Surface-science and thin-film groups need to coat small samples with metal in ultra-high vacuum. They load several metal charges, clean the sample in place, keep it covered until the metal runs clean, then coat it while it turns and they watch. Large coating plants cost too much and take days to pump down. They want a bench-sized ultra-high-vacuum coating chamber, worked by hand, that connects to the pump, argon line and electrical rack they already own. Its flanged joints follow ISO 3669, so that a lab can refit a port later.

The maker is a vacuum-equipment works. It cuts and forms sheet, turns, mills, grinds, welds, brazes, cleans and leak-tests. Its suppliers cover castings, forgings, mouldings, glass, technical ceramics, springs, magnets, plating and standard vacuum fittings.

| Target or limit | Value |
|---|---|
| Yearly volume | 25 |
| Works cost | at most EUR 15,000 |
| Pressure after baking, with a 60 l/s pump | at most 5e-9 mbar |
| Bake | at least 180 °C |
| Seals between vacuum and air | no rubber or plastic |
| Outside pressure | 1 bar, window included |
| Clear view of the sample | at least 120 mm across |
| Metal charges loaded at once | at least 3 |
| Sample movement, from outside | at least 60 mm back from the coating position; endless turning |
| Room on the bench, in use | 1,200 long, 450 deep, 450 high (mm) |
| Mass | at most 75 kg |
| Sample holder | existing flag plate, 18 x 15 x 1 mm |
| Pump tube, welded on site | 63.5 mm outside |
| Argon line, welded on site | 6.35 mm outside |
| Roughing and venting line | 19.05 mm outside |
| Protective earth | M6 stud |

---

### Ten jobs and a 120 mm view

The chamber needs a pump opening, a window, two moving shafts, a gauge, argon, a roughing valve, sample cleaning and evaporators. One CF40 port carries two filaments, so three charges need two evaporator ports. That makes ten openings.

The view sets the large flange. CF100 tube is only about 100 mm wide, so CF160 is the smallest that serves. Six CF160 ports on a cross give one to the pump and one to the window. The other eight jobs are small, and share two end plates with four CF40 ports each. The bottom port is blanked, for later use, but its blank carries the feet, so a flange put there later must take them too; the rear blank has yet to take a second gauge and a burst disc.

| Choice | Taken | Rejected | Why it loses |
|---|---|---|---|
| Large joints | CF160 | CF200 | An undrilled blank grows from 5.6 to 9.7 kg; five such covers take 65 kg to 85, over 75 |
| Body | four pressed shells, six tubes | block milled from solid | Even a 203 mm cube is a 66 kg billet, mostly cut away; the cost aim rules it out |
| Small ports | two multiport plates | a second cross in line | Its ports would face a point 334 mm away from the sample |
| Shafts | through the end plates | through the rear port | 167 + 249 + 196 = 612 mm deep, over 450 |
| Motion through the wall | magnets round a closed tube | bellows | A bellows cannot turn endlessly without a second, rotating seal |
| Cleaning | argon glow discharge | heated stage | Heater current would have to reach a stage that turns endlessly |

### Eight ports that look at one point

Three ports on each plate lean 15° and aim at the chamber's centre. Their faces stand 255 mm from it. At that distance a central flange would lie 255 x sin 15° = 66 mm from its neighbours' axes, less than the 70 mm flange, so the central port runs on to 332.

The plates are alike, with one turned over, so each port faces another. The sample shaft and the shutter shaft therefore share one line. The shutter is needed because a sample drawn back still faces the evaporators.

### Keeping metal off the window

The filament tips stand inside the chamber, in sight of the window. A 69 mm tube round each pair ends 26 mm past the metal beads. The lowest ray from the front pair to the pane has climbed 21 mm there, and the tube's bore has a radius of 17.5. The sample stays in view.

The shutter is a 40 mm dish, 3 mm from the stage. Drawn back, it clears the beams by an estimated 2 mm, to be checked on the first chamber.

### A shaft with no moving seal

Six 30 x 10 x 5 magnets in a hand-held barrel pull on a six-splined armature inside a welded tube. The barrel slides between the drive flange and a stop cup, which leaves 75 mm. The armature has its own stop 0.5 mm beyond the inner end. Two drives at that stop use 1 mm of the 3 mm gap, so stage and shutter do not meet if a barrel is off.

I rate each drive for a push of 12 N, and the coupling should slip at about 14. That margin is thin and must be measured. PEEK tyres and bushes run dry, and two gold-plated wipers earth each shaft for the discharge.

### A pane that must survive 1 bar and the bake

Air presses the 142 mm pane with 0.1 x π x 71² = 1.6 kN. At 12 mm thick, its middle carries about 1.24 x 0.1 x (71/12)² = 4.3 MPa, under the 7 MPa I allow. The steel flange outgrows it by about 0.16 mm a side at 200 °C. A 0.6 mm Kovar sleeve, folded into a U and welded to a 1.1 mm lip, takes that up. The glass is ordered in a sealing grade that matches Kovar; plain 3.3 glass would crack on it.

Right beside its seal the glass is estimated above 7 MPa and could break, so a clear polycarbonate disc, 5 mm thick, lies on the viewport's bolt heads under four M4 screws. It would soften in the bake. An aluminium disc of the same shape comes in the box and takes its place then. The discs are changed with the chamber cold and a face shield on, since the pane is bare and under vacuum for that minute.

### Shutting the roughing line without rubber

A copper cone closes a 6 mm seat behind a welded bellows. On the M14 x 1 spindle, 2 N m gives about 1.5 kN at a friction of 0.15. Over the seat's 5.9 mm² land that is about 250 MPa, enough to bed half-hard copper. The tip screws out for renewal.

### Four feet on the bench

On bare bolt heads the chamber would stand only 0.09 m from its middle, so 618 x 0.09 / 0.45 = 124 N on the argon inlet, 0.54 m out, would tip it. Four flat feet, 12 mm thick, are screwed under the bottom blank and reach 0.136 m out. Loose on the bench, they raise that to 638 x 0.136 / 0.404 = 215 N. An M8 screw through each foot, which the lab sets in its bench, then holds the chamber down.

### Materials and processes at 25 a year

The volume suits bar, tube and sheet. The one large forming tool is the shell die, which makes 100 shells a year.

| Pieces | Material | Process | What it asks of the shape |
|---|---|---|---|
| Shells | 304L, 3 mm | press, mill | a blended collar; all weld edges milled in one holding |
| Arm and port tubes | 304L | saw, face | square ends, for shoulders and butt welds |
| Flanges, multiport plates | 304L | turn, mill | slanted seats bored from the probed sealing face |
| Window sleeve | Kovar | spin | one wall thickness, open fold |
| Pin seals | alumina, Kovar, copper | fire, turn, braze | 13 alike, tested before welding in |
| Drive tubes, shafts | 316L | turn, grind | running diameters left clear for the wheel |
| Gas and valve pieces | 316L; copper tip, bronze knob | turn, mill | smooth gas passages that can be electropolished |
| Bushes, tyres | PEEK | turn | room for those inside the drive tubes to grow in the bake |
| Barrels, guards, jack cover, gauge housing | 6061 | turn | simple round shapes |
| Window guard | polycarbonate; 6061 for the bake | turn | one flat disc for both |
| Feet | 304L | saw, mill | flat bar, with eyes round the flange's bolt heads |
| Wipers, clip, baffle | 301 | laser, bend | flat blanks |

Gaskets are cut from copper sheet. Bearings, magnets, filaments, high-voltage jacks, the argon leak valve, nickel face gaskets and fasteners are bought.

### Order of assembly

1. Weld the cross, with the three loose bolt rings slipped on before their inserts.
2. Weld the multiports, and check each port's aim with a gauge rod.
3. Bolt on the blanks, multiports and pump flange, and screw the feet to the bottom blank. The multiport bolts enter from the body's side, because the slanted flanges overhang them.
4. Fit the gas line, valve, evaporators, electrodes and gauge.
5. Fit the shutter drive, then the sample drive. Set the 3 mm gap through the open top.
6. Fit covers, guards and sample, then the window, and its guard last.

### Check against the brief

| Target | Verdict |
|---|---|
| 25 a year | open; the processes chosen suit it, but the works' hours for 25 chambers must still be added up |
| EUR 15,000 | not costed, which must be done before release; pressed shells, hand drives and plain bar work serve it |
| 5e-9 mbar | to be tested; it allows a gas load of 60 x 5e-9 = 3e-7 mbar l/s |
| 180 °C bake | to be tested; window and PEEK limit it to 200 |
| No rubber or plastic seals | met: copper, nickel, brazes, welds and fused glass |
| 1 bar outside | plain tubes met, at 0.1 x 76/3 = 2.5 MPa against a yield of 170, and the widest buckle only at 2 x 193,000/0.91 x (3/152.4)³ = 3.2 MPa of pressure, against 0.1; shell collars to be tested; window not met, since the glass beside its seal is estimated above 7 MPa |
| 120 mm view | met, 136; but the window lies beside the sample, so during coating its face is seen only aslant, at about 22° at most, and the buyer has yet to be asked whether that serves |
| 3 charges | met, 4 |
| 60 mm, endless turning | travel met, 75, and nothing limits the turning; the magnets' pull is to be tested |
| 1,200 x 450 x 450 | open; 1,035 x 392 x 407 with the sample drive drawn out, feet and window guard included, not counting the lab's pump and lines, but second gauge and burst disc must still fit the 58 mm left in depth |
| 75 kg | open; 65 estimated, with feet and window guard but without the second gauge and burst disc, which have 10 left |
| Flag plate | met, slot 18.2 x 1.2 |
| Pump tube | met, socket 63.8 |
| Argon line | met, 6.35 stub |
| Roughing line | met, socket 19.2 |
| Earth | met, M6 stud |
| Ports to ISO 3669 | met in bolt pattern: 20 holes on 181 (CF160), 6 on 58.7 (CF40), 6 on 27 (CF16) |
| Lab's electrical rack | open; it must give 3 V 9 A for a filament, 500 V 20 mA for the discharge and 3 kV for the gauge, to be confirmed with the lab |

The weak spots that remain:

- The glass right beside its seal is estimated above 7 MPa. Pane and ledge must be reworked until it stays below that. The first window needs a proof test. The steel lip will yield slightly in the first bake.
- Both barrels, the gauge head, the jack cover and the window guard come off for every bake, since the barrels' magnets, the jacks and polycarbonate do not bear it.
- Milling stock on the pressed shells is as little as 0.5 mm by estimate, which the die's try-out must confirm.
- The cold-cathode gauge reads only below 0.01 mbar. The discharge interlock needs another gauge, and the chamber a burst disc, which the lab's pump may lack. Both must come with the chamber, on the rear blank; whether they fit the 58 mm of depth left has to be worked out.

### Pane, second gauge and burst disc hold up the first chamber

The model that follows still has pane and ledge not yet reworked, and the plain rear blank. No chamber may be delivered until both are changed.

design.py (build123d, millimetres) builds the pieces and their assembly, and ends with product, the parts list, where each made piece names the folder of its shop programs. Its other words: bodies: what moves as one, the first standing still; joins: how the copies of a body hold; joints: a tree, each at 0 in the pose drawn; stops: copies that meet at the end of a range; couples: gears, screws, belts and cables; followers: pushed along until they touch; springs: their two ends; order: each copy with the way it comes from, and how far; show: about six seconds of the product at work; prop: only held or worked on; yearly: how many are made in a year; spec: the ratings, loads, sizes and flows of such a product; tools: tool points with their payload; tolerances: datums, sizes and fits that matter, by piece. Part 1 of 4:

FILE: design.py
"""Ultra-high-vacuum six-way cross with a viewport and two multiport flanges."""

from collections import namedtuple
from math import copysign, cos, radians, sqrt, tan

from build123d import *


# ---- CF faces to ISO 3669. A flange's z runs from its sealing face into the metal.
Size = namedtuple("Size", "outside thick holes hole circle recess knife land gasket_bore groove_w groove_deep root")
CF160 = Size(203, 22, 20, 8.4, 181, 171.4, 166.1, 9.5, 152.6, 3, 0.9, 0.75)  # root: the radius between knife flank and recess wall
CF40 = Size(70, 12.7, 6, 6.7, 58.7, 48.3, 41.9, 4.8, 37, 2.5, 0.9, 0.75)
CF16 = Size(34, 7.5, 6, 4.4, 27, 21.4, 18.3, 3.3, 16, 1.5, 0.6, 0.3)
KNIFE_DEEP, KNIFE_BAND, KNIFE_TIP, KNIFE_FLANK, KNIFE_BACK, RECESS_FLOOR = 0.65, 0.05, 0.1, 20, 70, 1.2
GASKET_T, GASKET_PLAY, BITE, PILE_UP = 2, 0.15, 0.2, 0.18
GAP = GASKET_T - 2 * (KNIFE_DEEP + BITE)  # between the faces of a tightened joint
RIM_CHAMFER, EDGE, SMALL_EDGE = 0.8, 0.5, 0.3
SLIP = 0.1  # on the diameter of a seat for a machined piece
CLOSE_FIT, SEAT_BAND = 0.03, 0.05  # where a seat sets aim or reach: play on its diameter, and plus or minus on its shoulder
TUBE_PLAY, ARM_PLAY = 0.3, 0.5  # on the diameter of a weld socket, which takes tube as it is drawn
DRILL_POINT = 140
HEX_FLAT = 30  # from a hexagon's corner to the middle of a flat

# ---- Fasteners: thread, head across, head high, key across; nuts: thread, across flats, high; washers: bore, outside, thick
HEX_M8 = (8, 13, 5.3)
CAP_M6, CAP_M4, CAP_M3, CAP_M2_5, CAP_M2 = (6, 10, 6, 5), (4, 7, 4, 3), (3, 5.5, 3, 2.5), (2.5, 4.5, 2.5, 2), (2, 3.8, 2, 1.5)
SET_M4, SET_M2 = (4, 2), (2, 0.9)
SUNK_M2, SUNK_SCREW_L, SUNK_TAPPED, SUNK_DRILLED = (2, 4.48, 1.3), 6, 5.2, 5.8  # ISO 10642
NUT_M8, NUT_M6, NUT_M4, NUT_M2_5 = (8, 13, 6.8), (6, 10, 5.2), (4, 7, 3.2), (2.5, 5, 2)
WASHER_T = 1.6
CLEAR_M2, CORE_M2, CLEAR_M2_5, CORE_M3, CLEAR_M4, CORE_M4 = 2.2, 1.6, 2.7, 2.5, 4.5, 3.3
WASHER_M8, WASHER_M6, WASHER_M3, WAVE_M6 = (8.4, 16, WASHER_T), (6.4, 11, WASHER_T), (3.2, 9, 0.8), (6.4, 12, 0.5)
BOLT_L, PORT_SCREW_L, CONE_SCREW_L, MINI_SCREW_L, BONNET_SCREW_L = 55, 35, 45, 30, 20
PORT_STUD_L, PORT_STUD_PROUD = 45, 1.2
GUARD_SCREW_L, SHROUD_SCREW_L, GUIDE_SCREW_L, SHIELD_SCREW_L, STEM_SCREW_L = 10, 10, 8, 8, 6
CLIP_SCREW_L, SET_SCREW_L, WIRE_SCREW_L = 4, 6, 4
ECLIP_GROOVE, ECLIP_D, ECLIP_T, ECLIP_MOUTH, ECLIP_GROOVE_W = 3.2, 7, 0.6, 2.7, 0.65  # DIN 6799

# ---- The cross. "Reach" is measured from its centre.
REACH = 167
ARM_D = 152.4
ARM_WALL, ARM_FLANGE_BORE = 3, 148
SEAM_REACH, COLLAR_BLEND = 83, 6  # the ring seams between the four shells and the arm tubes; the root of a shell's collar
INSERT_BACK, RING_BORE = 14, 155  # rotatable flanges
FOOT_IN, FOOT_OUT, FOOT_W, FOOT_T, FOOT_CORNER = 44, 136, 56, 12, 4
FOOT_EYE, FOOT_BENCH_R, FOOT_BENCH_HOLE = 20, 120, 10  # room for a flange bolt's head; the bench's M8 screw, with room for the bake's growth
FOOT_SCREW_X, FOOT_SCREW_Y, FOOT_SCREW_L, FOOT_SCREW_HOLE, FOOT_SINK, FOOT_WEB = 56, 16, 16, 6.6, 11, 5.5  # M6
FOOT_CORE, FOOT_TAPPED, FOOT_DRILLED = 5, 11.5, 14
CENTRE_HEIGHT = REACH + GAP + CF160.thick + FOOT_T  # it stands on four feet under the bottom flange
EARTH_REACH, EARTH_CLOCK, EARTH_BOSS_D, EARTH_BOSS_L, EARTH_STUD_L, EARTH_RELIEF_L = 102, 36, 12, 8, 12, 2  # midway between two flange nuts
PUMP_BORE, PUMP_SOCKET, PUMP_SOCKET_DEEP = 60.2, 63.5 + TUBE_PLAY, 8  # the pump's tube is welded in on site

# ---- Viewport
VIEW_LIP, VIEW_RECESS, VIEW_LIP_Z, VIEW_MOAT_Z = 151, 159, 12, 3
WINDOW_D, WINDOW_T, WINDOW_Z = 142, 12, 1
SLEEVE_D, SLEEVE_TOP, SLEEVE_WALL, SLEEVE_BEND, SLEEVE_LAP = 150, 21.5, 0.6, 1.2, 0.8
SLEEVE_LEDGE = 136  # the clear view; the pane's rim lies on this ledge
VIEW_BORE, SLEEVE_FOOT = SLEEVE_D - 2 * SLEEVE_WALL, VIEW_LIP_Z - SLEEVE_LAP
PANE_GUARD_D, PANE_GUARD_T, PANE_GUARD_SCREW_L, PANE_GUARD_TAPPED, PANE_GUARD_DRILLED = 200, 5, 20, 9, 11.5

# ---- Multiports: one central port, three that lean and aim at the centre
PORT_D = 38.1
PORT_WALL, PORT_BORE, PORT_SOCKET = 1.6, 35, PORT_D + TUBE_PLAY
CENTRE_REACH, SLANT_REACH, LEAN = 332, 255, 15
SLANT_TURNS = (-90, 0, 90)  # front; top or bottom; rear
PORT_CLOCK = 30  # puts one bolt of each CF40 joint on top
SLANT_SEAT, SLANT_LAND, SOURCE_TUBE_L = 183, 2, 69  # the reach of the shoulder in the plate, and its thickness
CENTRE_TUBE_L = CENTRE_REACH - CF40.land - REACH - GAP - CF160.land
SLANT_TUBE_L = SLANT_REACH - CF40.land - SLANT_SEAT

# ---- Guards
GUARD_D, GUARD_BORE, GUARD_L, GUARD_Z = 79, 70.6, 60, -17
GUARD_ROWS, GUARD_CLOCK_LEFT, GUARD_CLOCK_RIGHT = 3, 15, 100
GUARD_SCREW_Z = (-CF40.thick / 2, GAP + CF40.thick / 2)  # one screw of a row on each flange

# ---- Feedthroughs. A seal's z runs from the air side of its flange.
PINS, PIN_CIRCLE, PIN_D, PIN_BOTTOM, PIN_TOP = 4, 25, 2.4, -82, 41
PIN_SPAN, PAIR_CLOCK = PIN_CIRCLE / sqrt(2), 45  # two neighbouring pins carry one filament or electrode
BRAZE_PLAY = 0.1
INSULATOR_D, INSULATOR_BORE, INSULATOR_BOTTOM, INSULATOR_TOP = 7.2, 3, -16, 15
SEAL_HOLE, SEAL_SEAT, SEAL_SEAT_DEEP, SEAL_BORE, SEAL_WALL, SEAL_TOP, SEAL_BAND, SEAL_TAPER = 9.2, 10, 0.8, 8, 0.4, 2, 3, 1
SEAL_FOOT = RECESS_FLOOR - CF40.thick
CAP_D, CAP_SKIRT, CAP_ROOF, CAP_NOSE_D, CAP_NOSE_L = 8.9, 3, 1.5, 5, 2.5
CONNECTOR_D, CONNECTOR_BORE, CONNECTOR_L, CONNECTOR_PITCH = 6.5, 2.5, 16, 8
SKIRT_BORE, SKIRT_L, STANDOFF_D, STANDOFF_L, STANDOFF_SEAT, STANDOFF_SUNK = 5, 3, 4, 7, 4.4, 2
FILAMENT_WIRE, FILAMENT_LEG, FILAMENT_BEND, LOOP_L, LOOP_GAP, CHARGE_D = 0.4, 22, 2, 36, 0.5, 2.5
CONNECTOR_CLOCK = 45  # its screws lie along the pin circle, clear of the port's wall
FILAMENT_SHIFT = (FILAMENT_WIRE - CONNECTOR_BORE) / 2  # they press each leg against the far side of the bore
FILAMENT_X = FILAMENT_SHIFT * cos(radians(CONNECTOR_CLOCK))
SPACER_D, SPACER_T, SHEATH_D, SHEATH_BORE, SHEATH_L = 33.5, 4, 4.8, 2.7, 61.5
STANDOFF_Z = PIN_BOTTOM + CONNECTOR_L / 2
SPACER_Z = STANDOFF_Z + STANDOFF_L - STANDOFF_SUNK
SHIELD_T, SHIELD_BEND, SHIELD_SPAN, SHIELD_W, SHIELD_L, SHIELD_CORNER = 0.5, 0.8, 8, 22, 53, 3
SHROUD_D, SHROUD_T, SHROUD_HOLE = 69, 4, 6.5
SPIGOT_D, SPIGOT_L, KEYWAY_W, KEYWAY_DEEP, LATCH_D, LATCH_W = 38, 9, 4, 3, 35, 3
CROWN_D, CROWN_BORE, CROWN_TOP, ELECTRODE_CLOCK = 44, 40, 15, 60
POST_THREAD, POST_PITCH, POST_FLATS, POST_L, POST_STUD, POST_SOCKET = 4, 0.7, 7, 20, 6, 8
POST_R, POST_CLOCK, POST_TAPPED, POST_DRILLED = 26, 60, 7, 9.5

# ---- Magnetic drives. z runs outward from the drive flange's sealing face. The coupling slips at about 14 N or 0.5 N m.
STROKE = 75
BARREL_D, BARREL_L, BARREL_Z, BARREL_CHAMFER = 47, 160, CF40.thick + 1, 1
BARREL_SEAT, BARREL_BORE, BARREL_END, BARREL_EYE = 43.6, 38, 2.5, 13
DRIVE_TUBE_D, DRIVE_TUBE_BORE, DRIVE_TUBE_BOTTOM, DRIVE_TUBE_TOP = 25.4, 23.6, -40, 158
DRIVE_COLLAR_D, PLUG_D, WELD_NECK_L, WELD_NECK_TAPER = 26, 24.8, 4, 1
PLUG_SPIGOT, PLUG_T, STUD_D, STUD_L, STUD_RELIEF = 2, 3, 6, 8.5, 4.6
CUP_D, CUP_BORE, CUP_FLOOR, CUP_HUB, CUP_SLOT, CUP_SLOT_DEEP, STUD_PITCH = 36, 26, 2, 12, 1.5, 2, 1
BUSH_L, BUSH_BORE = 10, 25.5
PLUNGER_PITCH, PLUNGER_L, PLUNGER_BALL, PLUNGER_PROUD, PLUNGER_CLOCK = 0.7, 9, 2.5, 0.4, -60  # M4; its ball is pressed in by half of its stroke
POLES, MAGNET_L, MAGNET_W, MAGNET_T, MAGNET_R, MAGNET_PLAY = 6, 30, 10, 5, 13.7, 0.2
CAGE_BORE, YOKE_BORE = 25.8, 39
LOCK_ANGLE, LOCK_R, LOCK_HOLE = 210, 16.5, 2.6  # the barrel is screwed to the inner bush and the yoke; one screw's tip keys the cage
LOCK_HEAD_R, STACK_PLAY = BARREL_D / 2 - SLIP, 0.3
MAGNET_Z = CF40.thick + BUSH_L
STACK_TOP = MAGNET_Z + MAGNET_L + BUSH_L
LOCK_Z = (MAGNET_Z - BUSH_L / 2, MAGNET_Z + MAGNET_L / 2)
ARMATURE_D, FLUTE_W, FLUTE_R, DOWEL_D, CROSS_PIN_L = 22.8, 6, 7.5, 3, 14
SHAFT_BORE, SHAFT_D, SHAFT_TIP, FLAT_R, FLAT_L = 8, 7.94, -241, 3.2, 18
SHOULDER_D, SHOULDER_L, TAIL_L = 5.4, 2.5, 10
TAIL_BEARING, WHEEL = (4, 5.6, 9, 4), (3, 4.3, 7, 3)  # 684 and 683: bore, inner ring, outside, wide
RING_GAP, PRESS, DOWEL_SEAT = 0.1, 0.005, 2.98
CARRIAGE_Z = MAGNET_Z + MAGNET_L + SHOULDER_L
TAIL_CLIP_Z = CARRIAGE_Z + 2 * TAIL_BEARING[3]
CARRIAGE_D, CARRIAGE_L, CARRIAGE_HUB, CARRIAGE_RELIEF, VENT_D = 22.8, 25, 12, 7.6, 3
KEEPER_D, KEEPER_T, KEEPER_SCREW_R, BEARING_END_PLAY = 22, 1.5, 7.5, 0.15
FORK_W, FORK_ROOT = 8, 2.2
TYRE_D, TYRE_W, TYRE_GRIP, TYRE_GROOVE_W, TYRE_LIP = 9, 4, 0.06, 3.15, 6.7
WHEEL_SHIM = (3.1, 4.2, 0.8)  # bore, outside, thick; it touches the inner ring only
FORK_SLOT = WHEEL[3] + 2 * WHEEL_SHIM[2] + 2 * SLIP
WHEEL_PLAY = 0.05  # between the bore and the crown of a tyre
WHEEL_R = (DRIVE_TUBE_BORE - TYRE_D) / 2 - WHEEL_PLAY
WHEEL_PLACES = ((0, 17), (90, 20), (180, 17), (270, 20))  # angle, z on the carriage
GUIDE_L, GUIDE_RIM, GUIDE_RIM_D, GUIDE_SCREW_Z, GUIDE_VENT_R, GUIDE_NOTCH_W, GUIDE_NOTCH_DEEP = 20, 2, 29, 6, 7.8, 6, 5
GUIDE_D = DRIVE_TUBE_BORE - 0.2  # PEEK grows by that much at 200 C
GUIDE_NECK, GUIDE_NECK_BORE, OVERRUN = 12, 9, 0.5
GUIDE_TOP = MAGNET_Z - OVERRUN - DRIVE_TUBE_BOTTOM
WIPER_T, WIPER_W, WIPER_TAIL, WIPER_TOE, WIPER_BEND, WIPER_SLOPE, WIPER_FREE = 0.3, 5.7, 3.5, 3, 1.5, 35, 6
CUP_Z = STACK_TOP + STROKE
CUP_DEEP, CUP_L = DRIVE_TUBE_TOP + PLUG_T - CUP_Z, BARREL_Z + BARREL_L - CUP_Z

# ---- Stage and shutter. z runs from the shaft's tip toward its drive.
HEAD_D, HUB_D, HUB_L = 32, 18, 12
HUB_SETTING, HEAD_GAP = 4, 3  # each hub can be set that far either way on its shaft, to leave this gap between the two heads
STAGE_FACE, STAGE_T = -14.5, 6
SLOT_W, SLOT_DEEP, SLOT_RELIEF, SLOT_FLARE, STAGE_LEAD = 18.2, 1.2, 3, 30, 2  # flag slot
NOTCH_W, NOTCH_DEEP, NOTCH_ROOT = 12, 6.5, 3.2
FLAG_W, FLAG_L, FLAG_T, FLAG_TAB, FLAG_EYE = 18, 15, 1, 6, 2  # flag plate
CLIP_T, CLIP_W, CLIP_SPAN, CLIP_X, CLIP_SCREW_Y, CLIP_BEND = 0.4, 4.5, 17.8, -10.5, 5, 2
CLIP_SCREWS = [(CLIP_X, -CLIP_SCREW_Y), (CLIP_X, CLIP_SCREW_Y)]
FINGER_W, FINGER_ROOT, FINGER_HEEL, FINGER_TIP, FINGER_BEND, FINGER_LEAD = 1.5, -7, 1, 4, 5, 25
VANE_D, VANE_WALL, VANE_FACE, VANE_T = 40, 1, -6, 1.5
VANE_RIM = HEAD_GAP - STAGE_FACE - 2 * (SLANT_REACH + GAP + SHAFT_TIP)

# ---- Cold-cathode gauge
HOUSING_D, HOUSING_Z, HOUSING_TOP, HOUSING_ROUND = 64, 25, 90, 2
HOUSING_END, HOUSING_ROOM, HOUSING_SCREW_Z, HOUSING_SCREW_L, HOUSING_SCREWS_APART = 6, 32, 50, 12, 90
BOSS_D, BOSS_BORE, BOSS_TOP = 26, 20, 98
CELL_BORE, CELL_TOP, CELL_END, SCREEN_HOLE, SCREEN_T, ANODE_BOTTOM, ANODE_TOP, ANODE_POINT = 32.5, 54, 9, 6, 2, 14, 91.5, 0.8
BAFFLE_D, BAFFLE_SEAT, BAFFLE_Z, BAFFLE_T, BAFFLE_HOLES, BAFFLE_HOLE, BAFFLE_CIRCLE = 26, 34, 10, 0.8, 6, 5, 16
SNAP_GROOVE, SNAP_FREE, SNAP_BORE, SNAP_GAP, SNAP_SPOKE, SNAP_EYE, SNAP_EYE_CLOCK = 35, 35.2, 29.4, 6, 4, 1.3, 18
RING_MAGNET = (39, 56, 20)  # bore, outside, long
JACK_THREAD, JACK_PITCH, JACK_IN, JACK_FLATS, JACK_HEX, JACK_CORE, JACK_TAIL = 9.53, 0.794, 7, 12.7, 3, 6.5, 11  # 3/8-32 UNEF
JACK_D, JACK_L, JACK_BORE, JACK_LUG, JACK_PIN, JACK_SOCKET, JACK_SOCKET_L = 9.6, 18, 8.2, 2, 1.35, 3.6, 5  # SHV

# ---- Gas line
CONE_L, CONE_BASE, CONE_TOP, CONE_NECK, CONE_WALL = 76.2, 35, 56, 19, 1.5
MINI_BORE = CONE_NECK - 2 * CONE_WALL
LANCE_SEAT = 9.5
LANCE_D, LANCE_BORE, LANCE_OUT, LANCE_IN = 10, 5, 32, 270
# Face seals: thread, bore, bead circle, head, collar, collar's end from the tip, neck, gasket outside and bore, nut flats, long, deep
Seal = namedtuple("Seal", "thread bore bead head collar back neck gasket gasket_bore flats nut_l nut_deep")
QUARTER = Seal(14.29, 4.6, 7.85, 11.4, 12.65, 4.8, 8.9, 11.9, 5.6, 19.05, 20.6, 17.5)  # face seal 1/4, 9/16-18
THREE_QUARTER = Seal(31.75, 16.5, 22, 28.5, 29.5, 6, 22.3, 29, 16.8, 38.1, 30, 26)  # face seal 3/4, 1-1/4-18
SEAL_PITCH, BEAD_PROUD, BEAD_R, COLLAR_T, FACE_GASKET_T, NECK_PLAY, THREAD_RELIEF = 1.411, 0.4, 1.2, 1.8, 0.7, 0.2, 3
MALE_HEX_Z, MALE_FLATS, MALE_HEX_L, SNIFF_D = 15.7, 16, 7, 2
STUB_D, STUB_L, LONG_NECK, SHORT_NECK = 6.35, 6, 31, 12
VALVE_GLAND_L, VALVE_SOCKET, VALVE_SOCKET_DEEP = 13, 19.2, 6  # takes a tube of 19.05
LEAK_SPAN, LEAK_D, LEAK_H, LEAK_NECK, LEAK_TOP, LEAK_KNOB_D, LEAK_KNOB_H = 52, 28, 24, 16, 40, 25, 14  # leak valve
LEAK_STEM, LEAK_PITCH, LEAK_TURNS = 6, 0.5, 10

# ---- Bellows valve. The moving parts' z runs along the stem from the port's axis.
VALVE_Z, VALVE_END, VALVE_TIP = 40, 68, 91
KNOB_D, KNOB_Z, KNOB_T, KNOB_SLOT, KNOB_SLOT_DEEP, KNOB_WELL, KNOB_WELL_DEEP, KNOB_CLOCK = 34, 33, 7, 3, 2.5, 9.5, 7, 50
BONNET = CF16._replace(outside=37, thick=21)
PAD_Z, PAD_L, PAD_TAPPED, PAD_DRILLED = 8.5, 38, 6.5, 7.7  # the body's CF16 face
BONNET_Z = PAD_Z + GAP
BONNET_GRIP, BONNET_COUNTERBORE, BONNET_WEB, BONNET_THREAD_L, LIP_BORE, LIP_L = 14.5, 7.5, 5, 11, 13.5, 1.6
CAVITY_D, SEAT_Z, SEAT_D, SEAT_MOUTH, SEAT_BOTTOM = 16, -5, 6, 6.6, -15.5
INLET_D, INLET_Z, INLET_SLOPE, NOSE_BORE_DEEP = 5.5, -12.5, 18, 21
OUTLET_D, THROAT_D, THROAT_END, WELD_END_L = 7.5, 25, 18, 4
LIFT, SPINDLE_D, SPINDLE_PITCH, SPINDLE_RELIEF = 2, 14, 1, 12.6
STEM_BORE, STEM_D, STEM_COLLAR, STEM_SHOULDER, STEM_PLAY, DISC_Z, DISC_T, STEM_TAPPED, STEM_DRILLED = 6, 5.95, 8.4, 17, 0.3, -0.5, 2, 6.2, 7.5
KEY_W, KEY_FLATS, KEY_L, KEY_ROOT = 6.3, 6.26, 8.8, 1.6
THRUST, THRUST_WASHER = (6, 12, 4.5), (6, 12, 1.2)  # bore, outside, high
TIP_D, TIP_NOSE, TIP_FLATS, TIP_SHANK, TIP_PITCH, TIP_SHANK_L, TIP_RELIEF, TIP_RELIEF_L, TIP_VENT = 9, 4, 8, 4, 0.7, 5, 3, 1.1, 1
BELLOWS_D, BELLOWS_BORE, WELD_LIP_T = 15, 9, 0.8
BELLOWS_Z, BELLOWS_TOP = DISC_Z + DISC_T, BONNET_Z - LIP_L
VALVE_SHUT = round(-360 * (LIFT + STEM_PLAY) / SPINDLE_PITCH)
STEM_TOP = KNOB_Z + KNOB_T - KNOB_WELL_DEEP  # open, the stem hangs by its washer, and the end play lies between knob and bearing
THRUST_Z = STEM_SHOULDER + THRUST_WASHER[2]
SPINDLE_Z, SPINDLE_END = THRUST_Z + THRUST[2] + STEM_PLAY, KNOB_Z - 1.5 * SPINDLE_PITCH  # its thread runs from one to the other

UP = (Align.CENTER, Align.CENTER, Align.MIN)
DOWN = (Align.CENTER, Align.CENTER, Align.MAX)
FLIP = Rot(180, 0, 0)


def up(z):
    return Pos(0, 0, z)


def spin(angle):
    return Rot(0, 0, angle)


def radial(angle, r, z=0):
    """A place at radius r whose z points away from the axis."""
    return spin(angle) * Pos(r, 0, z) * Rot(0, 90, 0)


def bolt_circle(size):
    """The holes straddle the leak-check grooves."""
    return [spin((k + 0.5) * 360 / size.holes) * Pos(size.circle / 2, 0) for k in range(size.holes)]


def profile(*corners):
    """Half section of a turned piece, from (diameter, z) corners."""
    with BuildSketch(Plane.XZ) as section:
        Polygon(*[(d / 2, z) for d, z in corners], align=None)
    return section.sketch


def drilled(d, mouth, bottom):
    """Half section of a blind hole that ends in the drill's point."""
    return profile((0, mouth), (d, mouth), (d, bottom), (0, bottom + copysign(d / 2 / tan(radians(DRILL_POINT / 2)), bottom - mouth)))


def annulus(outside, bore, z=0):
    with BuildSketch(Plane.XY.offset(z)) as section:
        Circle(outside / 2)
        Circle(bore / 2, mode=Mode.SUBTRACT)
    return section.sketch


def rims(part, d, z=None):
    """The circular edges of that diameter, at that height if one is given."""
    return [e for e in part.edges().filter_by(GeomType.CIRCLE) if abs(2 * e.radius - d) < 1e-4 and (z is None or abs(e.arc_center.Z - z) < 1e-4)]


def ring(bore, outside, length, z=0):
    with BuildPart() as part:
        extrude(annulus(outside, bore, z), length)
    return part.part


def rod(d, bottom, top, edge=SMALL_EDGE):
    with BuildPart() as part:
        with Locations(up(bottom)):
            Cylinder(d / 2, top - bottom, align=UP)
        chamfer(rims(part, d), edge)
    return part.part


def hexagon(flats, height, z=0, corner=HEX_FLAT):
    """A hexagon whose corners are turned off at 30 degrees; one lies at the angle corner."""
    corners = flats / cos(radians(30)) + SLIP
    drop = (corners - 0.95 * flats) / 2 * tan(radians(30))
    with BuildPart() as part:
        with BuildSketch(Plane.XY.offset(z)):
            RegularPolygon(flats / 2, 6, major_radius=False, rotation=corner)
        extrude(amount=height)
        revolve(profile((0, z), (0.95 * flats, z), (corners, z + drop), (corners, z + height - drop), (0.95 * flats, z + height), (0, z + height)), mode=Mode.INTERSECT)
    return part.part


# ---------------------------------------------------------------- flanges and gaskets

def knife(size, outside):
    """(diameter, z) corners of the knife edge: its flank from that diameter inward, the narrow turned flat of its tip, and its foot."""
    back = size.knife - 2 * KNIFE_TIP
    return [(outside, KNIFE_DEEP + (outside - size.knife) / 2 * tan(radians(KNIFE_FLANK))), (size.knife, KNIFE_DEEP), (back, KNIFE_DEEP),
            (back - 2 * (RECESS_FLOOR - KNIFE_DEEP) / tan(radians(KNIFE_BACK)), RECESS_FLOOR)]


def knife_recess(size):
    """Section of what is turned out of a CF face."""
    with BuildSketch(Plane.XZ) as section:
        Polygon((0, 0), (size.recess / 2, 0), *[(d / 2, z) for d, z in knife(size, size.recess)], (0, RECESS_FLOOR), align=None)
        fillet(vertices().group_by(Axis.X)[-1].sort_by(Axis.Y)[-1], size.root)
        Rectangle(size.recess / 2, KNIFE_DEEP, align=Align.MIN)
    return section.sketch


def cf_blank(size):
    with BuildPart() as part:
        Cylinder(size.outside / 2, size.thick, align=UP)
        chamfer(rims(part, size.outside, 0), SMALL_EDGE)
        chamfer(rims(part, size.outside, size.thick), SMALL_EDGE if size is CF16 else RIM_CHAMFER)
        with Locations(*bolt_circle(size)):
            Hole(size.hole / 2)
        with BuildSketch():  # leak-check grooves
            with PolarLocations(size.outside / 2, 2):
                SlotCenterToCenter(size.outside - size.recess + 2 * SMALL_EDGE, size.groove_w)
        extrude(amount=size.groove_deep, both=True, mode=Mode.SUBTRACT)
        revolve(knife_recess(size), mode=Mode.SUBTRACT)
    return part.part


def cf_bored(size, bore, socket):
    """A weld flange: the tube stands on the land and is welded inside."""
    with BuildPart() as part:
        add(cf_blank(size))
        with Locations(up(size.thick)):
            CounterBoreHole(bore / 2, socket / 2, size.thick - size.land)
        chamfer(rims(part, socket, size.thick), SMALL_EDGE)
    return part.part


def cf_pierced(size, bore):
    """A flange that a tube passes through. The tube's shoulder lies on the recess floor, and is welded there."""
    with BuildPart() as part:
        add(cf_blank(size))
        Hole(bore / 2)
        chamfer(rims(part, bore, size.thick), SMALL_EDGE)
    return part.part


def new_gasket(size):
    return ring(size.gasket_bore, size.recess - GASKET_PLAY, GASKET_T)


def cf_gasket(size):
    """As tightened: both knife edges have sunk in, and the copper has risen beside them."""
    outer = size.knife + 2 * BITE / tan(radians(KNIFE_FLANK))
    back = size.knife - 2 * KNIFE_TIP
    inner = back - 2 * BITE / tan(radians(KNIFE_BACK))
    ridge = (outer - inner + 2 * KNIFE_TIP) * BITE / PILE_UP
    with BuildPart() as part:
        add(new_gasket(size))
        for face, way in ((0, 1), (GASKET_T, -1)):
            revolve(profile((inner, face), (outer, face), (size.knife, face + way * BITE), (back, face + way * BITE)), mode=Mode.SUBTRACT)
            revolve(profile((inner, face), (inner - ridge, face), (inner - ridge / 2, face - way * PILE_UP)))
    return part.part


def make_gasket_cf160():
    return cf_gasket(CF160)


def make_gasket_cf40():
    return cf_gasket(CF40)


def make_gasket_cf16():
    return cf_gasket(CF16)


# ---------------------------------------------------------------- cross and its covers

def blended_tee(inset, reach):
    """The crown of a tube along x with a branch along z, that far under the chamber's skin."""
    r = ARM_D / 2 - inset
    with BuildPart() as part:
        Cylinder(r, 2 * reach, rotation=(0, 90, 0))
        Cylinder(r, reach, rotation=(0, 0, 90), align=UP)
        split(bisect_by=Plane.XY.offset(ARM_D / 4))
        fillet(part.edges().filter_by(GeomType.ELLIPSE), COLLAR_BLEND + inset)
    return part.part


def make_centre_shell():
    """A quarter of the main tube with a pulled collar; four are welded edge to edge round the chamber's centre, the origin."""
    with BuildPart() as part:
        add(blended_tee(0, SEAM_REACH))
        add(blended_tee(ARM_WALL, REACH), mode=Mode.SUBTRACT)
        with BuildSketch(Plane.YZ):
            Polygon((0, 0), (REACH, REACH), (-REACH, REACH), align=None)
        extrude(amount=REACH, both=True, mode=Mode.INTERSECT)
    return part.part


def make_arm_tube():
    return ring(ARM_D - 2 * ARM_WALL, ARM_D, REACH - CF160.land - SEAM_REACH)


def make_earth_stud():
    """The rack's protective conductor is clamped between its two plain washers, with 2 N m."""
    neck, top = EARTH_BOSS_L + EARTH_RELIEF_L, EARTH_BOSS_L + EARTH_STUD_L
    with BuildPart() as part:
        revolve(profile((0, 0), (EARTH_BOSS_D, 0), (EARTH_BOSS_D, EARTH_BOSS_L), (STUD_RELIEF, EARTH_BOSS_L), (STUD_RELIEF, neck), (STUD_D, neck), (STUD_D, top), (0, top)))
        chamfer(rims(part, STUD_D, top), RIM_CHAMFER)
        chamfer(rims(part, EARTH_BOSS_D, EARTH_BOSS_L), SMALL_EDGE)
    return part.part


def make_fixed_flange():
    return cf_bored(CF160, ARM_FLANGE_BORE, ARM_D + ARM_PLAY)


def make_flange_insert():
    outside, socket = CF160.recess - GASKET_PLAY, ARM_D + ARM_PLAY
    with BuildPart() as part:
        revolve(profile(*knife(CF160, outside), (ARM_FLANGE_BORE, RECESS_FLOOR), (ARM_FLANGE_BORE, CF160.land), (socket, CF160.land), (socket, INSERT_BACK), (outside, INSERT_BACK)))
        chamfer(rims(part, outside, INSERT_BACK), RIM_CHAMFER)
        chamfer(rims(part, socket, INSERT_BACK), SMALL_EDGE)
    return part.part


def make_rotatable_ring():
    with BuildPart() as part:
        add(cf_blank(CF160))
        Hole(RING_BORE / 2)
        Cylinder(CF160.recess / 2, INSERT_BACK, align=UP, mode=Mode.SUBTRACT)
        chamfer(rims(part, RING_BORE), EDGE)
    return part.part


def make_blank_flange():
    return cf_blank(CF160)


QUARTERS = [spin(90 * k) for k in range(4)]  # each lies midway between two flange bolts
FOOT_SCREW_PLACES = [Pos(FOOT_SCREW_X, side * FOOT_SCREW_Y) for side in (-1, 1)]
PANE_GUARD_PLACES = [turn * Pos(CF160.circle / 2, 0) for turn in QUARTERS]


def make_base_flange():
    """The bottom blank, with blind threads for the feet on the air side."""
    with BuildPart() as part:
        add(cf_blank(CF160))
        for place in [turn * screw for turn in QUARTERS for screw in FOOT_SCREW_PLACES]:
            revolve(place * drilled(FOOT_CORE, CF160.thick, CF160.thick - FOOT_DRILLED), Axis.Z.located(place), mode=Mode.SUBTRACT)
            with Locations(place * up(CF160.thick)):
                Hole(CAP_M6[0] / 2, FOOT_TAPPED)
    return part.part


def make_foot():
    """z runs from the flange to the bench. Two eyes leave room for the flange's bolt heads, so that it comes off without opening the joint."""
    with BuildPart() as part:
        with BuildSketch():
            with Locations(((FOOT_IN + FOOT_OUT) / 2, 0)):
                RectangleRounded(FOOT_OUT - FOOT_IN, FOOT_W, FOOT_CORNER)
        extrude(amount=FOOT_T)
        with Locations(*bolt_circle(CF160)[::CF160.holes - 1]):
            Hole(FOOT_EYE / 2)
        with Locations(Pos(FOOT_BENCH_R, 0)):
            Hole(FOOT_BENCH_HOLE / 2)
        with Locations(*[place * up(FOOT_T) for place in FOOT_SCREW_PLACES]):
            CounterBoreHole(FOOT_SCREW_HOLE / 2, FOOT_SINK / 2, FOOT_T - FOOT_WEB)
    return part.part


def make_window_guard():
    """Lies on the viewport's bolt heads, with its screws set to 0.3 N m. For the bake, the same disc in aluminium takes its place."""
    with BuildPart() as part:
        Cylinder(PANE_GUARD_D / 2, PANE_GUARD_T, align=UP)
        chamfer(rims(part, PANE_GUARD_D), EDGE)
        with Locations(*PANE_GUARD_PLACES):
            Hole(CLEAR_M4 / 2)
    return part.part


def make_reducer_flange():
    with BuildPart() as part:
        add(cf_blank(CF160))
        with Locations(up(CF160.thick)):
            CounterBoreHole(PUMP_BORE / 2, PUMP_SOCKET / 2, PUMP_SOCKET_DEEP)
        chamfer(rims(part, PUMP_SOCKET, CF160.thick), RIM_CHAMFER)
    return part.part


def make_viewport_flange():
    """A deep moat leaves a thin lip, which gives way to the sleeve in the bake. The sleeve's skirt stands in a step of the lip, and is welded there."""
    with BuildPart() as part:
        add(cf_blank(CF160))
        with Locations(up(CF160.thick)):
            CounterBoreHole(VIEW_BORE / 2, VIEW_RECESS / 2, CF160.thick - VIEW_LIP_Z)
            Hole(SLEEVE_D / 2, CF160.thick - SLEEVE_FOOT)
        extrude(annulus(VIEW_RECESS, VIEW_LIP, VIEW_MOAT_Z), VIEW_LIP_Z - VIEW_MOAT_Z, mode=Mode.SUBTRACT)
        chamfer(rims(part, VIEW_RECESS, CF160.thick), SMALL_EDGE)
        for place in PANE_GUARD_PLACES:  # blind threads on the air side
            revolve(place * drilled(CORE_M4, CF160.thick, CF160.thick - PANE_GUARD_DRILLED), Axis.Z.located(place), mode=Mode.SUBTRACT)
            with Locations(place * up(CF160.thick)):
                Hole(CAP_M4[0] / 2, PANE_GUARD_TAPPED)
    return part.part


def sleeve_inside(start):
    """The sleeve's air side, from that diameter outward: ledge, wall, fold and skirt."""
    wall, skirt = WINDOW_D / 2, SLEEVE_D / 2
    fold = SLEEVE_TOP - (skirt - wall) / 2
    with BuildLine() as line:
        FilletPolyline((start / 2, WINDOW_Z), (wall, WINDOW_Z), (wall, fold), radius=SLEEVE_BEND)
        ThreePointArc((wall, fold), ((wall + skirt) / 2, SLEEVE_TOP), (skirt, fold))
        Line((skirt, fold), (skirt, SLEEVE_FOOT))
    return line.wire()


def make_window_sleeve():
    """Two upright walls carry the air's 1.6 kN along their length, with 105 MPa at most. At 200 C the flange outgrows the pane by 0.16 a side, which the fold keeps from the glass."""
    with BuildPart() as part:
        with BuildSketch(Plane.XZ):
            with BuildLine():
                add(sleeve_inside(SLEEVE_LEDGE))
                offset(amount=SLEEVE_WALL, side=Side.RIGHT)
            make_face()
        revolve()
    return part.part


def make_window():
    with BuildPart() as part:
        Cylinder(WINDOW_D / 2, WINDOW_T, align=UP)
        fillet(rims(part, WINDOW_D, 0), SLEEVE_BEND)
        chamfer(rims(part, WINDOW_D, WINDOW_T), EDGE)
    return part.part


# ---------------------------------------------------------------- multiports

SLANT_AXES = [up(-REACH - GAP) * spin(turn) * Rot(0, LEAN, 0) for turn in SLANT_TURNS]  # on the plate; z is the reach


def make_multiport_plate():
    """Each tube stands on a shoulder that is square to its axis, and is welded to it inside."""
    with BuildPart() as part:
        add(cf_bored(CF160, PORT_BORE, PORT_SOCKET))
        with Locations(*SLANT_AXES):
            Cylinder(PORT_BORE / 2, SLANT_REACH, align=UP, mode=Mode.SUBTRACT)
            Cylinder(PORT_SOCKET / 2, SLANT_SEAT - SLANT_LAND, align=UP, mode=Mode.SUBTRACT)
            with Locations(up(SLANT_SEAT)):
                Cylinder(PORT_SOCKET / 2, SLANT_TUBE_L, align=UP, mode=Mode.SUBTRACT)
    return part.part


def make_centre_tube():
    return ring(PORT_D - 2 * PORT_WALL, PORT_D, CENTRE_TUBE_L)


def make_slant_tube():
    return ring(PORT_D - 2 * PORT_WALL, PORT_D, SLANT_TUBE_L)


def make_source_tube():
    """Carries a port on from the plate's vacuum side and past the filaments, so that their vapour reaches the sample but not the window."""
    return ring(PORT_D - 2 * PORT_WALL, PORT_D, SOURCE_TUBE_L)


def make_port_flange():
    return cf_bored(CF40, PORT_BORE, PORT_SOCKET)


def guard_screw_places(r):
    return [radial(k * 360 / GUARD_ROWS, r, z) for k in range(GUARD_ROWS) for z in GUARD_SCREW_Z]


def make_guard():
    with BuildPart() as part:
        extrude(annulus(GUARD_D, GUARD_BORE, GUARD_Z), GUARD_L)
        chamfer(rims(part, GUARD_D) + rims(part, GUARD_BORE), EDGE)
        with Locations(*guard_screw_places(GUARD_D / 2)):
            Hole(CAP_M4[0] / 2, GUARD_SCREW_L)
    return part.part


# ---------------------------------------------------------------- electrical feedthroughs

PIN_PAIRS = [spin(angle) * Pos(PIN_SPAN / 2, 0) for angle in (PAIR_CLOCK, PAIR_CLOCK + 180)]  # x points outward
PIN_PLACES = [pair * Pos(0, side * PIN_SPAN / 2) * spin(-side * CONNECTOR_CLOCK) for pair in PIN_PAIRS for side in (-1, 1)]
POST_PLACES = [spin(angle) * Pos(POST_R, 0) for angle in (POST_CLOCK, POST_CLOCK + 180)]
JACK_PLACES = PIN_PLACES[::3]  # one pin of each electrode


def make_feedthrough_flange():
    with BuildPart() as part:
        add(cf_blank(CF40))
        with Locations(*[place * up(RECESS_FLOOR) * FLIP for place in PIN_PLACES]):
            CounterBoreHole(SEAL_HOLE / 2, SEAL_SEAT / 2, SEAL_SEAT_DEEP)
        for place in POST_PLACES:  # blind threads on the air side
            revolve(place * drilled(CORE_M4, CF40.thick, CF40.thick - POST_DRILLED), Axis.Z.located(place), mode=Mode.SUBTRACT)
            with Locations(place * up(CF40.thick)):
                Hole(POST_THREAD / 2, POST_TAPPED)
    return part.part


def make_pin_shroud():
    """Shuts the top guard's mouth. The heater plug slides over the spigot, one way round only, and latches in its groove."""
    top = SHROUD_T + SPIGOT_L
    with BuildPart() as part:
        revolve(profile((0, 0), (SHROUD_D, 0), (SHROUD_D, SHROUD_T), (SPIGOT_D, SHROUD_T), (SPIGOT_D, top), (0, top)))
        chamfer(rims(part, SHROUD_D), EDGE)
        chamfer(rims(part, SPIGOT_D, top), RIM_CHAMFER)
        extrude(annulus(SHROUD_D, LATCH_D, SHROUD_T), LATCH_W, mode=Mode.SUBTRACT)
        with Locations(*PIN_PLACES):
            Hole(SHROUD_HOLE / 2)
        with Locations(*POST_PLACES):
            Hole(CLEAR_M4 / 2)
        with BuildSketch(Plane.XY.offset(SHROUD_T)):
            with PolarLocations(SPIGOT_D / 2, 1, PAIR_CLOCK):
                SlotOverall(2 * KEYWAY_DEEP, KEYWAY_W)
        extrude(amount=SPIGOT_L, mode=Mode.SUBTRACT)
    return part.part


def make_jack_cover():
    """An earthed hat over the discharge pins. It carries two SHV jacks, which lock their plugs, and which no heater plug fits.
    For the bake its two screws come out through the guard's mouth, and it pulls off the pins with its jacks."""
    roof = CROWN_TOP - SHROUD_T
    with BuildPart() as part:
        revolve(profile((CROWN_BORE, 0), (SHROUD_D, 0), (SHROUD_D, SHROUD_T), (CROWN_D, SHROUD_T), (CROWN_D, CROWN_TOP), (0, CROWN_TOP), (0, roof), (CROWN_BORE, roof)))
        chamfer(rims(part, SHROUD_D) + rims(part, CROWN_D, CROWN_TOP) + rims(part, CROWN_BORE, 0), EDGE)
        with Locations(*JACK_PLACES):
            Hole(JACK_THREAD / 2)
        with Locations(*POST_PLACES):
            Hole(CLEAR_M4 / 2)
    return part.part


def make_seal_sleeve():
    """Brazed to the insulator by a narrow band, and welded in by its foot afterwards; the thin tube between them stands free."""
    band, bore, foot = SEAL_TOP - SEAL_BAND, INSULATOR_D + BRAZE_PLAY, SEAL_FOOT + SEAL_SEAT_DEEP
    inside = [(bore, SEAL_TOP), (bore, band), (SEAL_BORE, band - SEAL_TAPER)]
    with BuildPart() as part:
        revolve(profile(*inside, (SEAL_BORE, SEAL_FOOT), (SEAL_SEAT - SLIP, SEAL_FOOT), (SEAL_SEAT - SLIP, foot), (SEAL_BORE + 2 * SEAL_WALL, foot),
                        *[(d + 2 * SEAL_WALL, z) for d, z in inside[::-1]]))
    return part.part


def make_insulator():
    return ring(INSULATOR_BORE, INSULATOR_D, INSULATOR_TOP - INSULATOR_BOTTOM, INSULATOR_BOTTOM)


def make_pin_cap():
    """z = 0 lies on the insulator's end. It leaves 9 of the pin bare for a push-on contact."""
    skirt, bore = INSULATOR_D + BRAZE_PLAY, PIN_D + BRAZE_PLAY
    with BuildPart() as part:
        revolve(profile((skirt, -CAP_SKIRT), (CAP_D, -CAP_SKIRT), (CAP_D, CAP_ROOF), (CAP_NOSE_D, CAP_ROOF), (CAP_NOSE_D, CAP_ROOF + CAP_NOSE_L),
                        (bore, CAP_ROOF + CAP_NOSE_L), (bore, 0), (skirt, 0)))
        chamfer(rims(part, CAP_D, CAP_ROOF), EDGE)
    return part.part


def make_conductor():
    return rod(PIN_D, PIN_BOTTOM, PIN_TOP)


def make_pin_sheath():
    return ring(SHEATH_BORE, SHEATH_D, SHEATH_L)


def make_pin_standoff():
    """Holds a connector off the spacer. It stands in the shadow of the connector's skirt, so it still insulates when the spacer's face is coated."""
    return ring(SHEATH_BORE, STANDOFF_D, STANDOFF_L)


def make_pin_spacer():
    """Keeps the soft conductors apart at their free ends, and steadies them in the port's bore."""
    with BuildPart() as part:
        extrude(annulus(SPACER_D, CLEAR_M2_5), SPACER_T)
        chamfer(rims(part, SPACER_D), SMALL_EDGE)
        with Locations(*[place * FLIP for place in PIN_PLACES]):
            CounterBoreHole(SHEATH_BORE / 2, STANDOFF_SEAT / 2, STANDOFF_SUNK)
    return part.part


def make_source_shield():
    """Two blades between the filaments keep each one's vapour and heat from the other."""
    with BuildPart() as part:
        for wall, mode in ((0, Mode.ADD), (SHIELD_T, Mode.SUBTRACT)):
            with BuildSketch(Plane.XZ):
                with Locations((0, wall)):
                    Rectangle(SHIELD_SPAN - 2 * wall, SHIELD_L, align=(Align.CENTER, Align.MIN))
                fillet(vertices().group_by(Axis.Y)[0], SHIELD_BEND + SHIELD_T - wall)
            extrude(amount=SHIELD_W / 2, both=True, mode=mode)
        fillet(part.edges().filter_by(Axis.X).group_by(Axis.Z)[-1], SHIELD_CORNER)
        Hole(CLEAR_M2_5 / 2)
    return part.part


def connector_screw_places(r):
    return [radial(0, r, side * CONNECTOR_PITCH / 2) for side in (-1, 1)]


def make_barrel_connector():
    """Age-hardened, so that it keeps its screws tight to 400 C in vacuum."""
    with BuildPart() as part:
        extrude(annulus(CONNECTOR_D, CONNECTOR_BORE), CONNECTOR_L / 2, both=True)
        extrude(annulus(CONNECTOR_D, SKIRT_BORE, CONNECTOR_L / 2), SKIRT_L)
        chamfer(rims(part, CONNECTOR_D), SMALL_EDGE)
        with Locations(*connector_screw_places(0)):
            Cylinder(SET_M2[0] / 2, CONNECTOR_D, align=UP, mode=Mode.SUBTRACT)
    return part.part


def make_filament():
    """A bead of gold wets the hairpin's tip, enough for 30 nm on the sample. Each leg sheds 2.5 W, which brings its connector to 275 C, or 320 at worst."""
    y = PIN_SPAN / 2 - FILAMENT_X
    with BuildPart() as part:
        with BuildLine(Plane.YZ) as path:
            FilletPolyline((-y, 0), (-y, -FILAMENT_LEG), (0, -LOOP_L), (y, -FILAMENT_LEG), (y, 0), radius=FILAMENT_BEND)
        with BuildSketch(Pos(0, -y)):
            Circle(FILAMENT_WIRE / 2)
        sweep()
        with Locations(path.wire() @ 0.5):
            Sphere(CHARGE_D / 2)
    return part.part


def make_electrode():
    y = PIN_SPAN / 2
    with BuildPart() as part:
        with BuildLine(Plane.YZ):
            Line((-y, 0), (-y, y - LOOP_L))
            ThreePointArc((-y, y - LOOP_L), (0, -LOOP_L), (y, y - LOOP_L))
            Line((y, y - LOOP_L), (y, 0))
        with BuildSketch(Pos(0, -y)):
            Circle(PIN_D / 2)
        sweep()
    return part.part


# ---------------------------------------------------------------- magnetic drives

def make_drive_flange():
    return cf_pierced(CF40, DRIVE_TUBE_D + CLOSE_FIT)


def make_drive_tube():
    """Its collar seats in the flange. The far end is necked, so that the plug's weld lies 0.3 under the diameter on which the bushes slide."""
    neck = DRIVE_TUBE_TOP - WELD_NECK_L
    with BuildPart() as part:
        revolve(profile((DRIVE_TUBE_BORE, DRIVE_TUBE_BOTTOM), (DRIVE_COLLAR_D, DRIVE_TUBE_BOTTOM), (DRIVE_COLLAR_D, RECESS_FLOOR), (DRIVE_TUBE_D, RECESS_FLOOR),
                        (DRIVE_TUBE_D, neck - WELD_NECK_TAPER), (PLUG_D, neck), (PLUG_D, DRIVE_TUBE_TOP), (DRIVE_TUBE_BORE, DRIVE_TUBE_TOP)))
        with Locations(radial(0, 0, DRIVE_TUBE_BOTTOM + GUIDE_SCREW_Z)):
            Hole(CLEAR_M2_5 / 2)
    return part.part


def make_tube_plug():
    """z = 0 lies on the tube's end; the stud carries the stop cup."""
    spigot, neck, top = DRIVE_TUBE_BORE - CLOSE_FIT, PLUG_T + CUP_FLOOR, PLUG_T + STUD_L
    with BuildPart() as part:
        revolve(profile((0, -PLUG_SPIGOT), (spigot, -PLUG_SPIGOT), (spigot, 0), (PLUG_D, 0), (PLUG_D, PLUG_T), (STUD_RELIEF, PLUG_T),
                        (STUD_RELIEF, neck), (STUD_D, neck), (STUD_D, top), (0, top)))
        chamfer(rims(part, STUD_D, top) + rims(part, PLUG_D, PLUG_T) + rims(part, spigot, -PLUG_SPIGOT), RIM_CHAMFER)
    return part.part


def make_stop_cup():
    """Its rim stops the outer barrel bush at the end of the stroke. Unscrewed through the barrel's end, it lets the barrel slide off whole for baking."""
    floor = CUP_DEEP + CUP_FLOOR
    with BuildPart() as part:
        revolve(profile((CUP_BORE, 0), (CUP_D, 0), (CUP_D, floor), (CUP_HUB, floor), (CUP_HUB, CUP_L), (STUD_D, CUP_L), (STUD_D, CUP_DEEP), (CUP_BORE, CUP_DEEP)))
        chamfer(rims(part, CUP_D), EDGE)
        chamfer(rims(part, CUP_BORE, 0) + rims(part, CUP_HUB, CUP_L), RIM_CHAMFER)
        with Locations(up(CUP_L)):
            Box(CUP_D, CUP_SLOT, CUP_SLOT_DEEP, align=DOWN, mode=Mode.SUBTRACT)
    return part.part


def make_guide_bush():
    """Its neck stops the armature, with or without the magnets, so that stage and shutter never meet. The wipers lie in the notches of its rim."""
    with BuildPart() as part:
        revolve(profile((SHAFT_BORE, -GUIDE_RIM), (GUIDE_RIM_D, -GUIDE_RIM), (GUIDE_RIM_D, 0), (GUIDE_D, 0), (GUIDE_D, GUIDE_L), (GUIDE_NECK, GUIDE_L),
                        (GUIDE_NECK, GUIDE_TOP), (SHAFT_BORE, GUIDE_TOP)))
        revolve(drilled(GUIDE_NECK_BORE, GUIDE_TOP, GUIDE_L), mode=Mode.SUBTRACT)
        chamfer(rims(part, SHAFT_BORE, -GUIDE_RIM) + rims(part, GUIDE_D, GUIDE_L), EDGE)
        with PolarLocations(GUIDE_VENT_R, 2, 90):  # the tube is pumped through these
            Hole(VENT_D / 2)
        with Locations(radial(0, 0, GUIDE_SCREW_Z)):
            Hole(CAP_M2_5[0] / 2)
        with BuildSketch(Plane.XY.offset(-GUIDE_RIM)):
            with PolarLocations(GUIDE_RIM_D / 2, 2):
                SlotOverall(2 * GUIDE_NOTCH_DEEP, GUIDE_NOTCH_W)
        extrude(amount=GUIDE_RIM + EDGE, mode=Mode.SUBTRACT)
    return part.part


def wiper_underside():
    """Tail, knee, heel and toe. The origin lies on the tube under the screw, and x points into the chamber."""
    slope, knee, heel_r = radians(WIPER_SLOPE), GUIDE_SCREW_Z + GUIDE_RIM, WIPER_BEND + WIPER_T
    drop = (DRIVE_COLLAR_D - SHAFT_D) / 2 + heel_r * (1 / cos(slope) - 1)
    heel = knee + drop / tan(slope)
    with BuildLine() as line:
        FilletPolyline((-WIPER_TAIL, 0), (knee, 0), (heel, -drop), (heel + WIPER_TOE, WIPER_TOE * tan(slope) - drop), radius=[WIPER_BEND, heel_r])
    return line.wire()


def make_earth_wiper():
    """Two of them earth each shaft past its PEEK bush and tyres. They press on it from both sides with 1.3 N, as it slides or turns."""
    with BuildPart() as part:
        with BuildSketch(Plane.XZ):
            with BuildLine():
                add(wiper_underside())
                offset(amount=WIPER_T, side=Side.LEFT)
            make_face()
        extrude(amount=WIPER_W / 2, both=True)
        Hole(CLEAR_M2_5 / 2)
    return part.part


def make_drive_shaft():
    step, journal, end = CARRIAGE_Z - SHOULDER_L, TAIL_BEARING[0] + PRESS, CARRIAGE_Z + TAIL_L
    with BuildPart() as part:
        revolve(profile((0, SHAFT_TIP), (SHAFT_D, SHAFT_TIP), (SHAFT_D, step), (SHOULDER_D, step), (SHOULDER_D, CARRIAGE_Z), (journal, CARRIAGE_Z), (journal, end), (0, end)))
        chamfer(rims(part, SHAFT_D) + rims(part, journal, end), SMALL_EDGE)
        extrude(annulus(SHAFT_D, ECLIP_GROOVE, TAIL_CLIP_Z), ECLIP_GROOVE_W, mode=Mode.SUBTRACT)
        with Locations(radial(90, 0, MAGNET_Z + MAGNET_L / 2)):
            Hole(DOWEL_D / 2)
        with Locations(Pos(FLAT_R, 0, SHAFT_TIP)):  # the set screw's flat also vents the hub
            Box(SHAFT_D, SHAFT_D, FLAT_L, align=(Align.MIN, Align.CENTER, Align.MIN), mode=Mode.SUBTRACT)
    return part.part

def make_armature():
    """Six round-bottomed flutes leave a spline under each magnet."""
    with BuildPart() as part:
        extrude(annulus(ARMATURE_D, SHAFT_BORE), MAGNET_L)
        chamfer(rims(part, SHAFT_BORE), SMALL_EDGE)
        with BuildSketch():
            with PolarLocations(FLUTE_R + FLUTE_W, POLES, 180 / POLES):
                SlotOverall(2 * FLUTE_W, FLUTE_W)
        extrude(amount=MAGNET_L, mode=Mode.SUBTRACT)
        with Locations(radial(90, 0, MAGNET_L / 2)):
            Hole(DOWEL_SEAT / 2)
    return part.part


def wheel_places():
    """On the carriage; z is the wheel's axle."""
    return [spin(angle) * Pos(WHEEL_R, 0, z) * Rot(90, 0, 0) for angle, z in WHEEL_PLACES]


KEEPER_PLACES = [spin(angle) * Pos(KEEPER_SCREW_R, 0) * FLIP for angle in (45, 225)]  # between the forks, where the holes are open to the vacuum


def make_carriage():
    """A hub for the shaft's two bearings, and four forks for the wheels."""
    seat = TAIL_BEARING[2]
    with BuildPart() as part:
        extrude(annulus(CARRIAGE_D, VENT_D), CARRIAGE_L)
        Cylinder(seat / 2, 2 * TAIL_BEARING[3] + BEARING_END_PLAY, align=UP, mode=Mode.SUBTRACT)
        Cylinder(CARRIAGE_RELIEF / 2, TAIL_L + EDGE, align=UP, mode=Mode.SUBTRACT)
        chamfer(rims(part, CARRIAGE_D) + rims(part, seat, 0), SMALL_EDGE)
        with BuildSketch(Plane.XY.offset(CARRIAGE_HUB)):
            with GridLocations(FORK_W + CARRIAGE_D, FORK_W + CARRIAGE_D, 2, 2):
                RectangleRounded(CARRIAGE_D, CARRIAGE_D, FORK_ROOT)
            with PolarLocations(CARRIAGE_D / 2, len(WHEEL_PLACES)):
                Rectangle(CARRIAGE_D, FORK_SLOT)
        extrude(amount=CARRIAGE_L, mode=Mode.SUBTRACT)
        with Locations(*wheel_places()):
            Hole(DOWEL_SEAT / 2)
        with Locations(*KEEPER_PLACES):
            CounterBoreHole(CORE_M2 / 2, SUNK_M2[0] / 2, SUNK_TAPPED, CARRIAGE_HUB)
    return part.part


def make_wheel_tyre():
    """Crowned, so that no edge runs in the tube's soft bore. It is pressed on hot; a lip on each side keeps it on its bearing when the bake loosens it."""
    with BuildPart() as part:
        Sphere(TYRE_D / 2)
        extrude(annulus(2 * TYRE_D, TYRE_LIP), TYRE_W / 2, both=True, mode=Mode.INTERSECT)
        Cylinder((WHEEL[2] - TYRE_GRIP) / 2, TYRE_GROOVE_W, mode=Mode.SUBTRACT)
        chamfer(rims(part, TYRE_LIP, TYRE_W / 2), 2 * SLIP)
    return part.part


def make_bearing_keeper():
    """Shuts the bearings' outer rings in, so that the shaft takes the carriage along both ways. z = 0 lies on the carriage."""
    with BuildPart() as part:
        extrude(annulus(KEEPER_D, CARRIAGE_RELIEF), -KEEPER_T)
        with Locations(*[place * up(KEEPER_T) for place in KEEPER_PLACES]):
            CounterSinkHole(CLEAR_M2 / 2, SUNK_M2[1] / 2, counter_sink_angle=90)
    return part.part
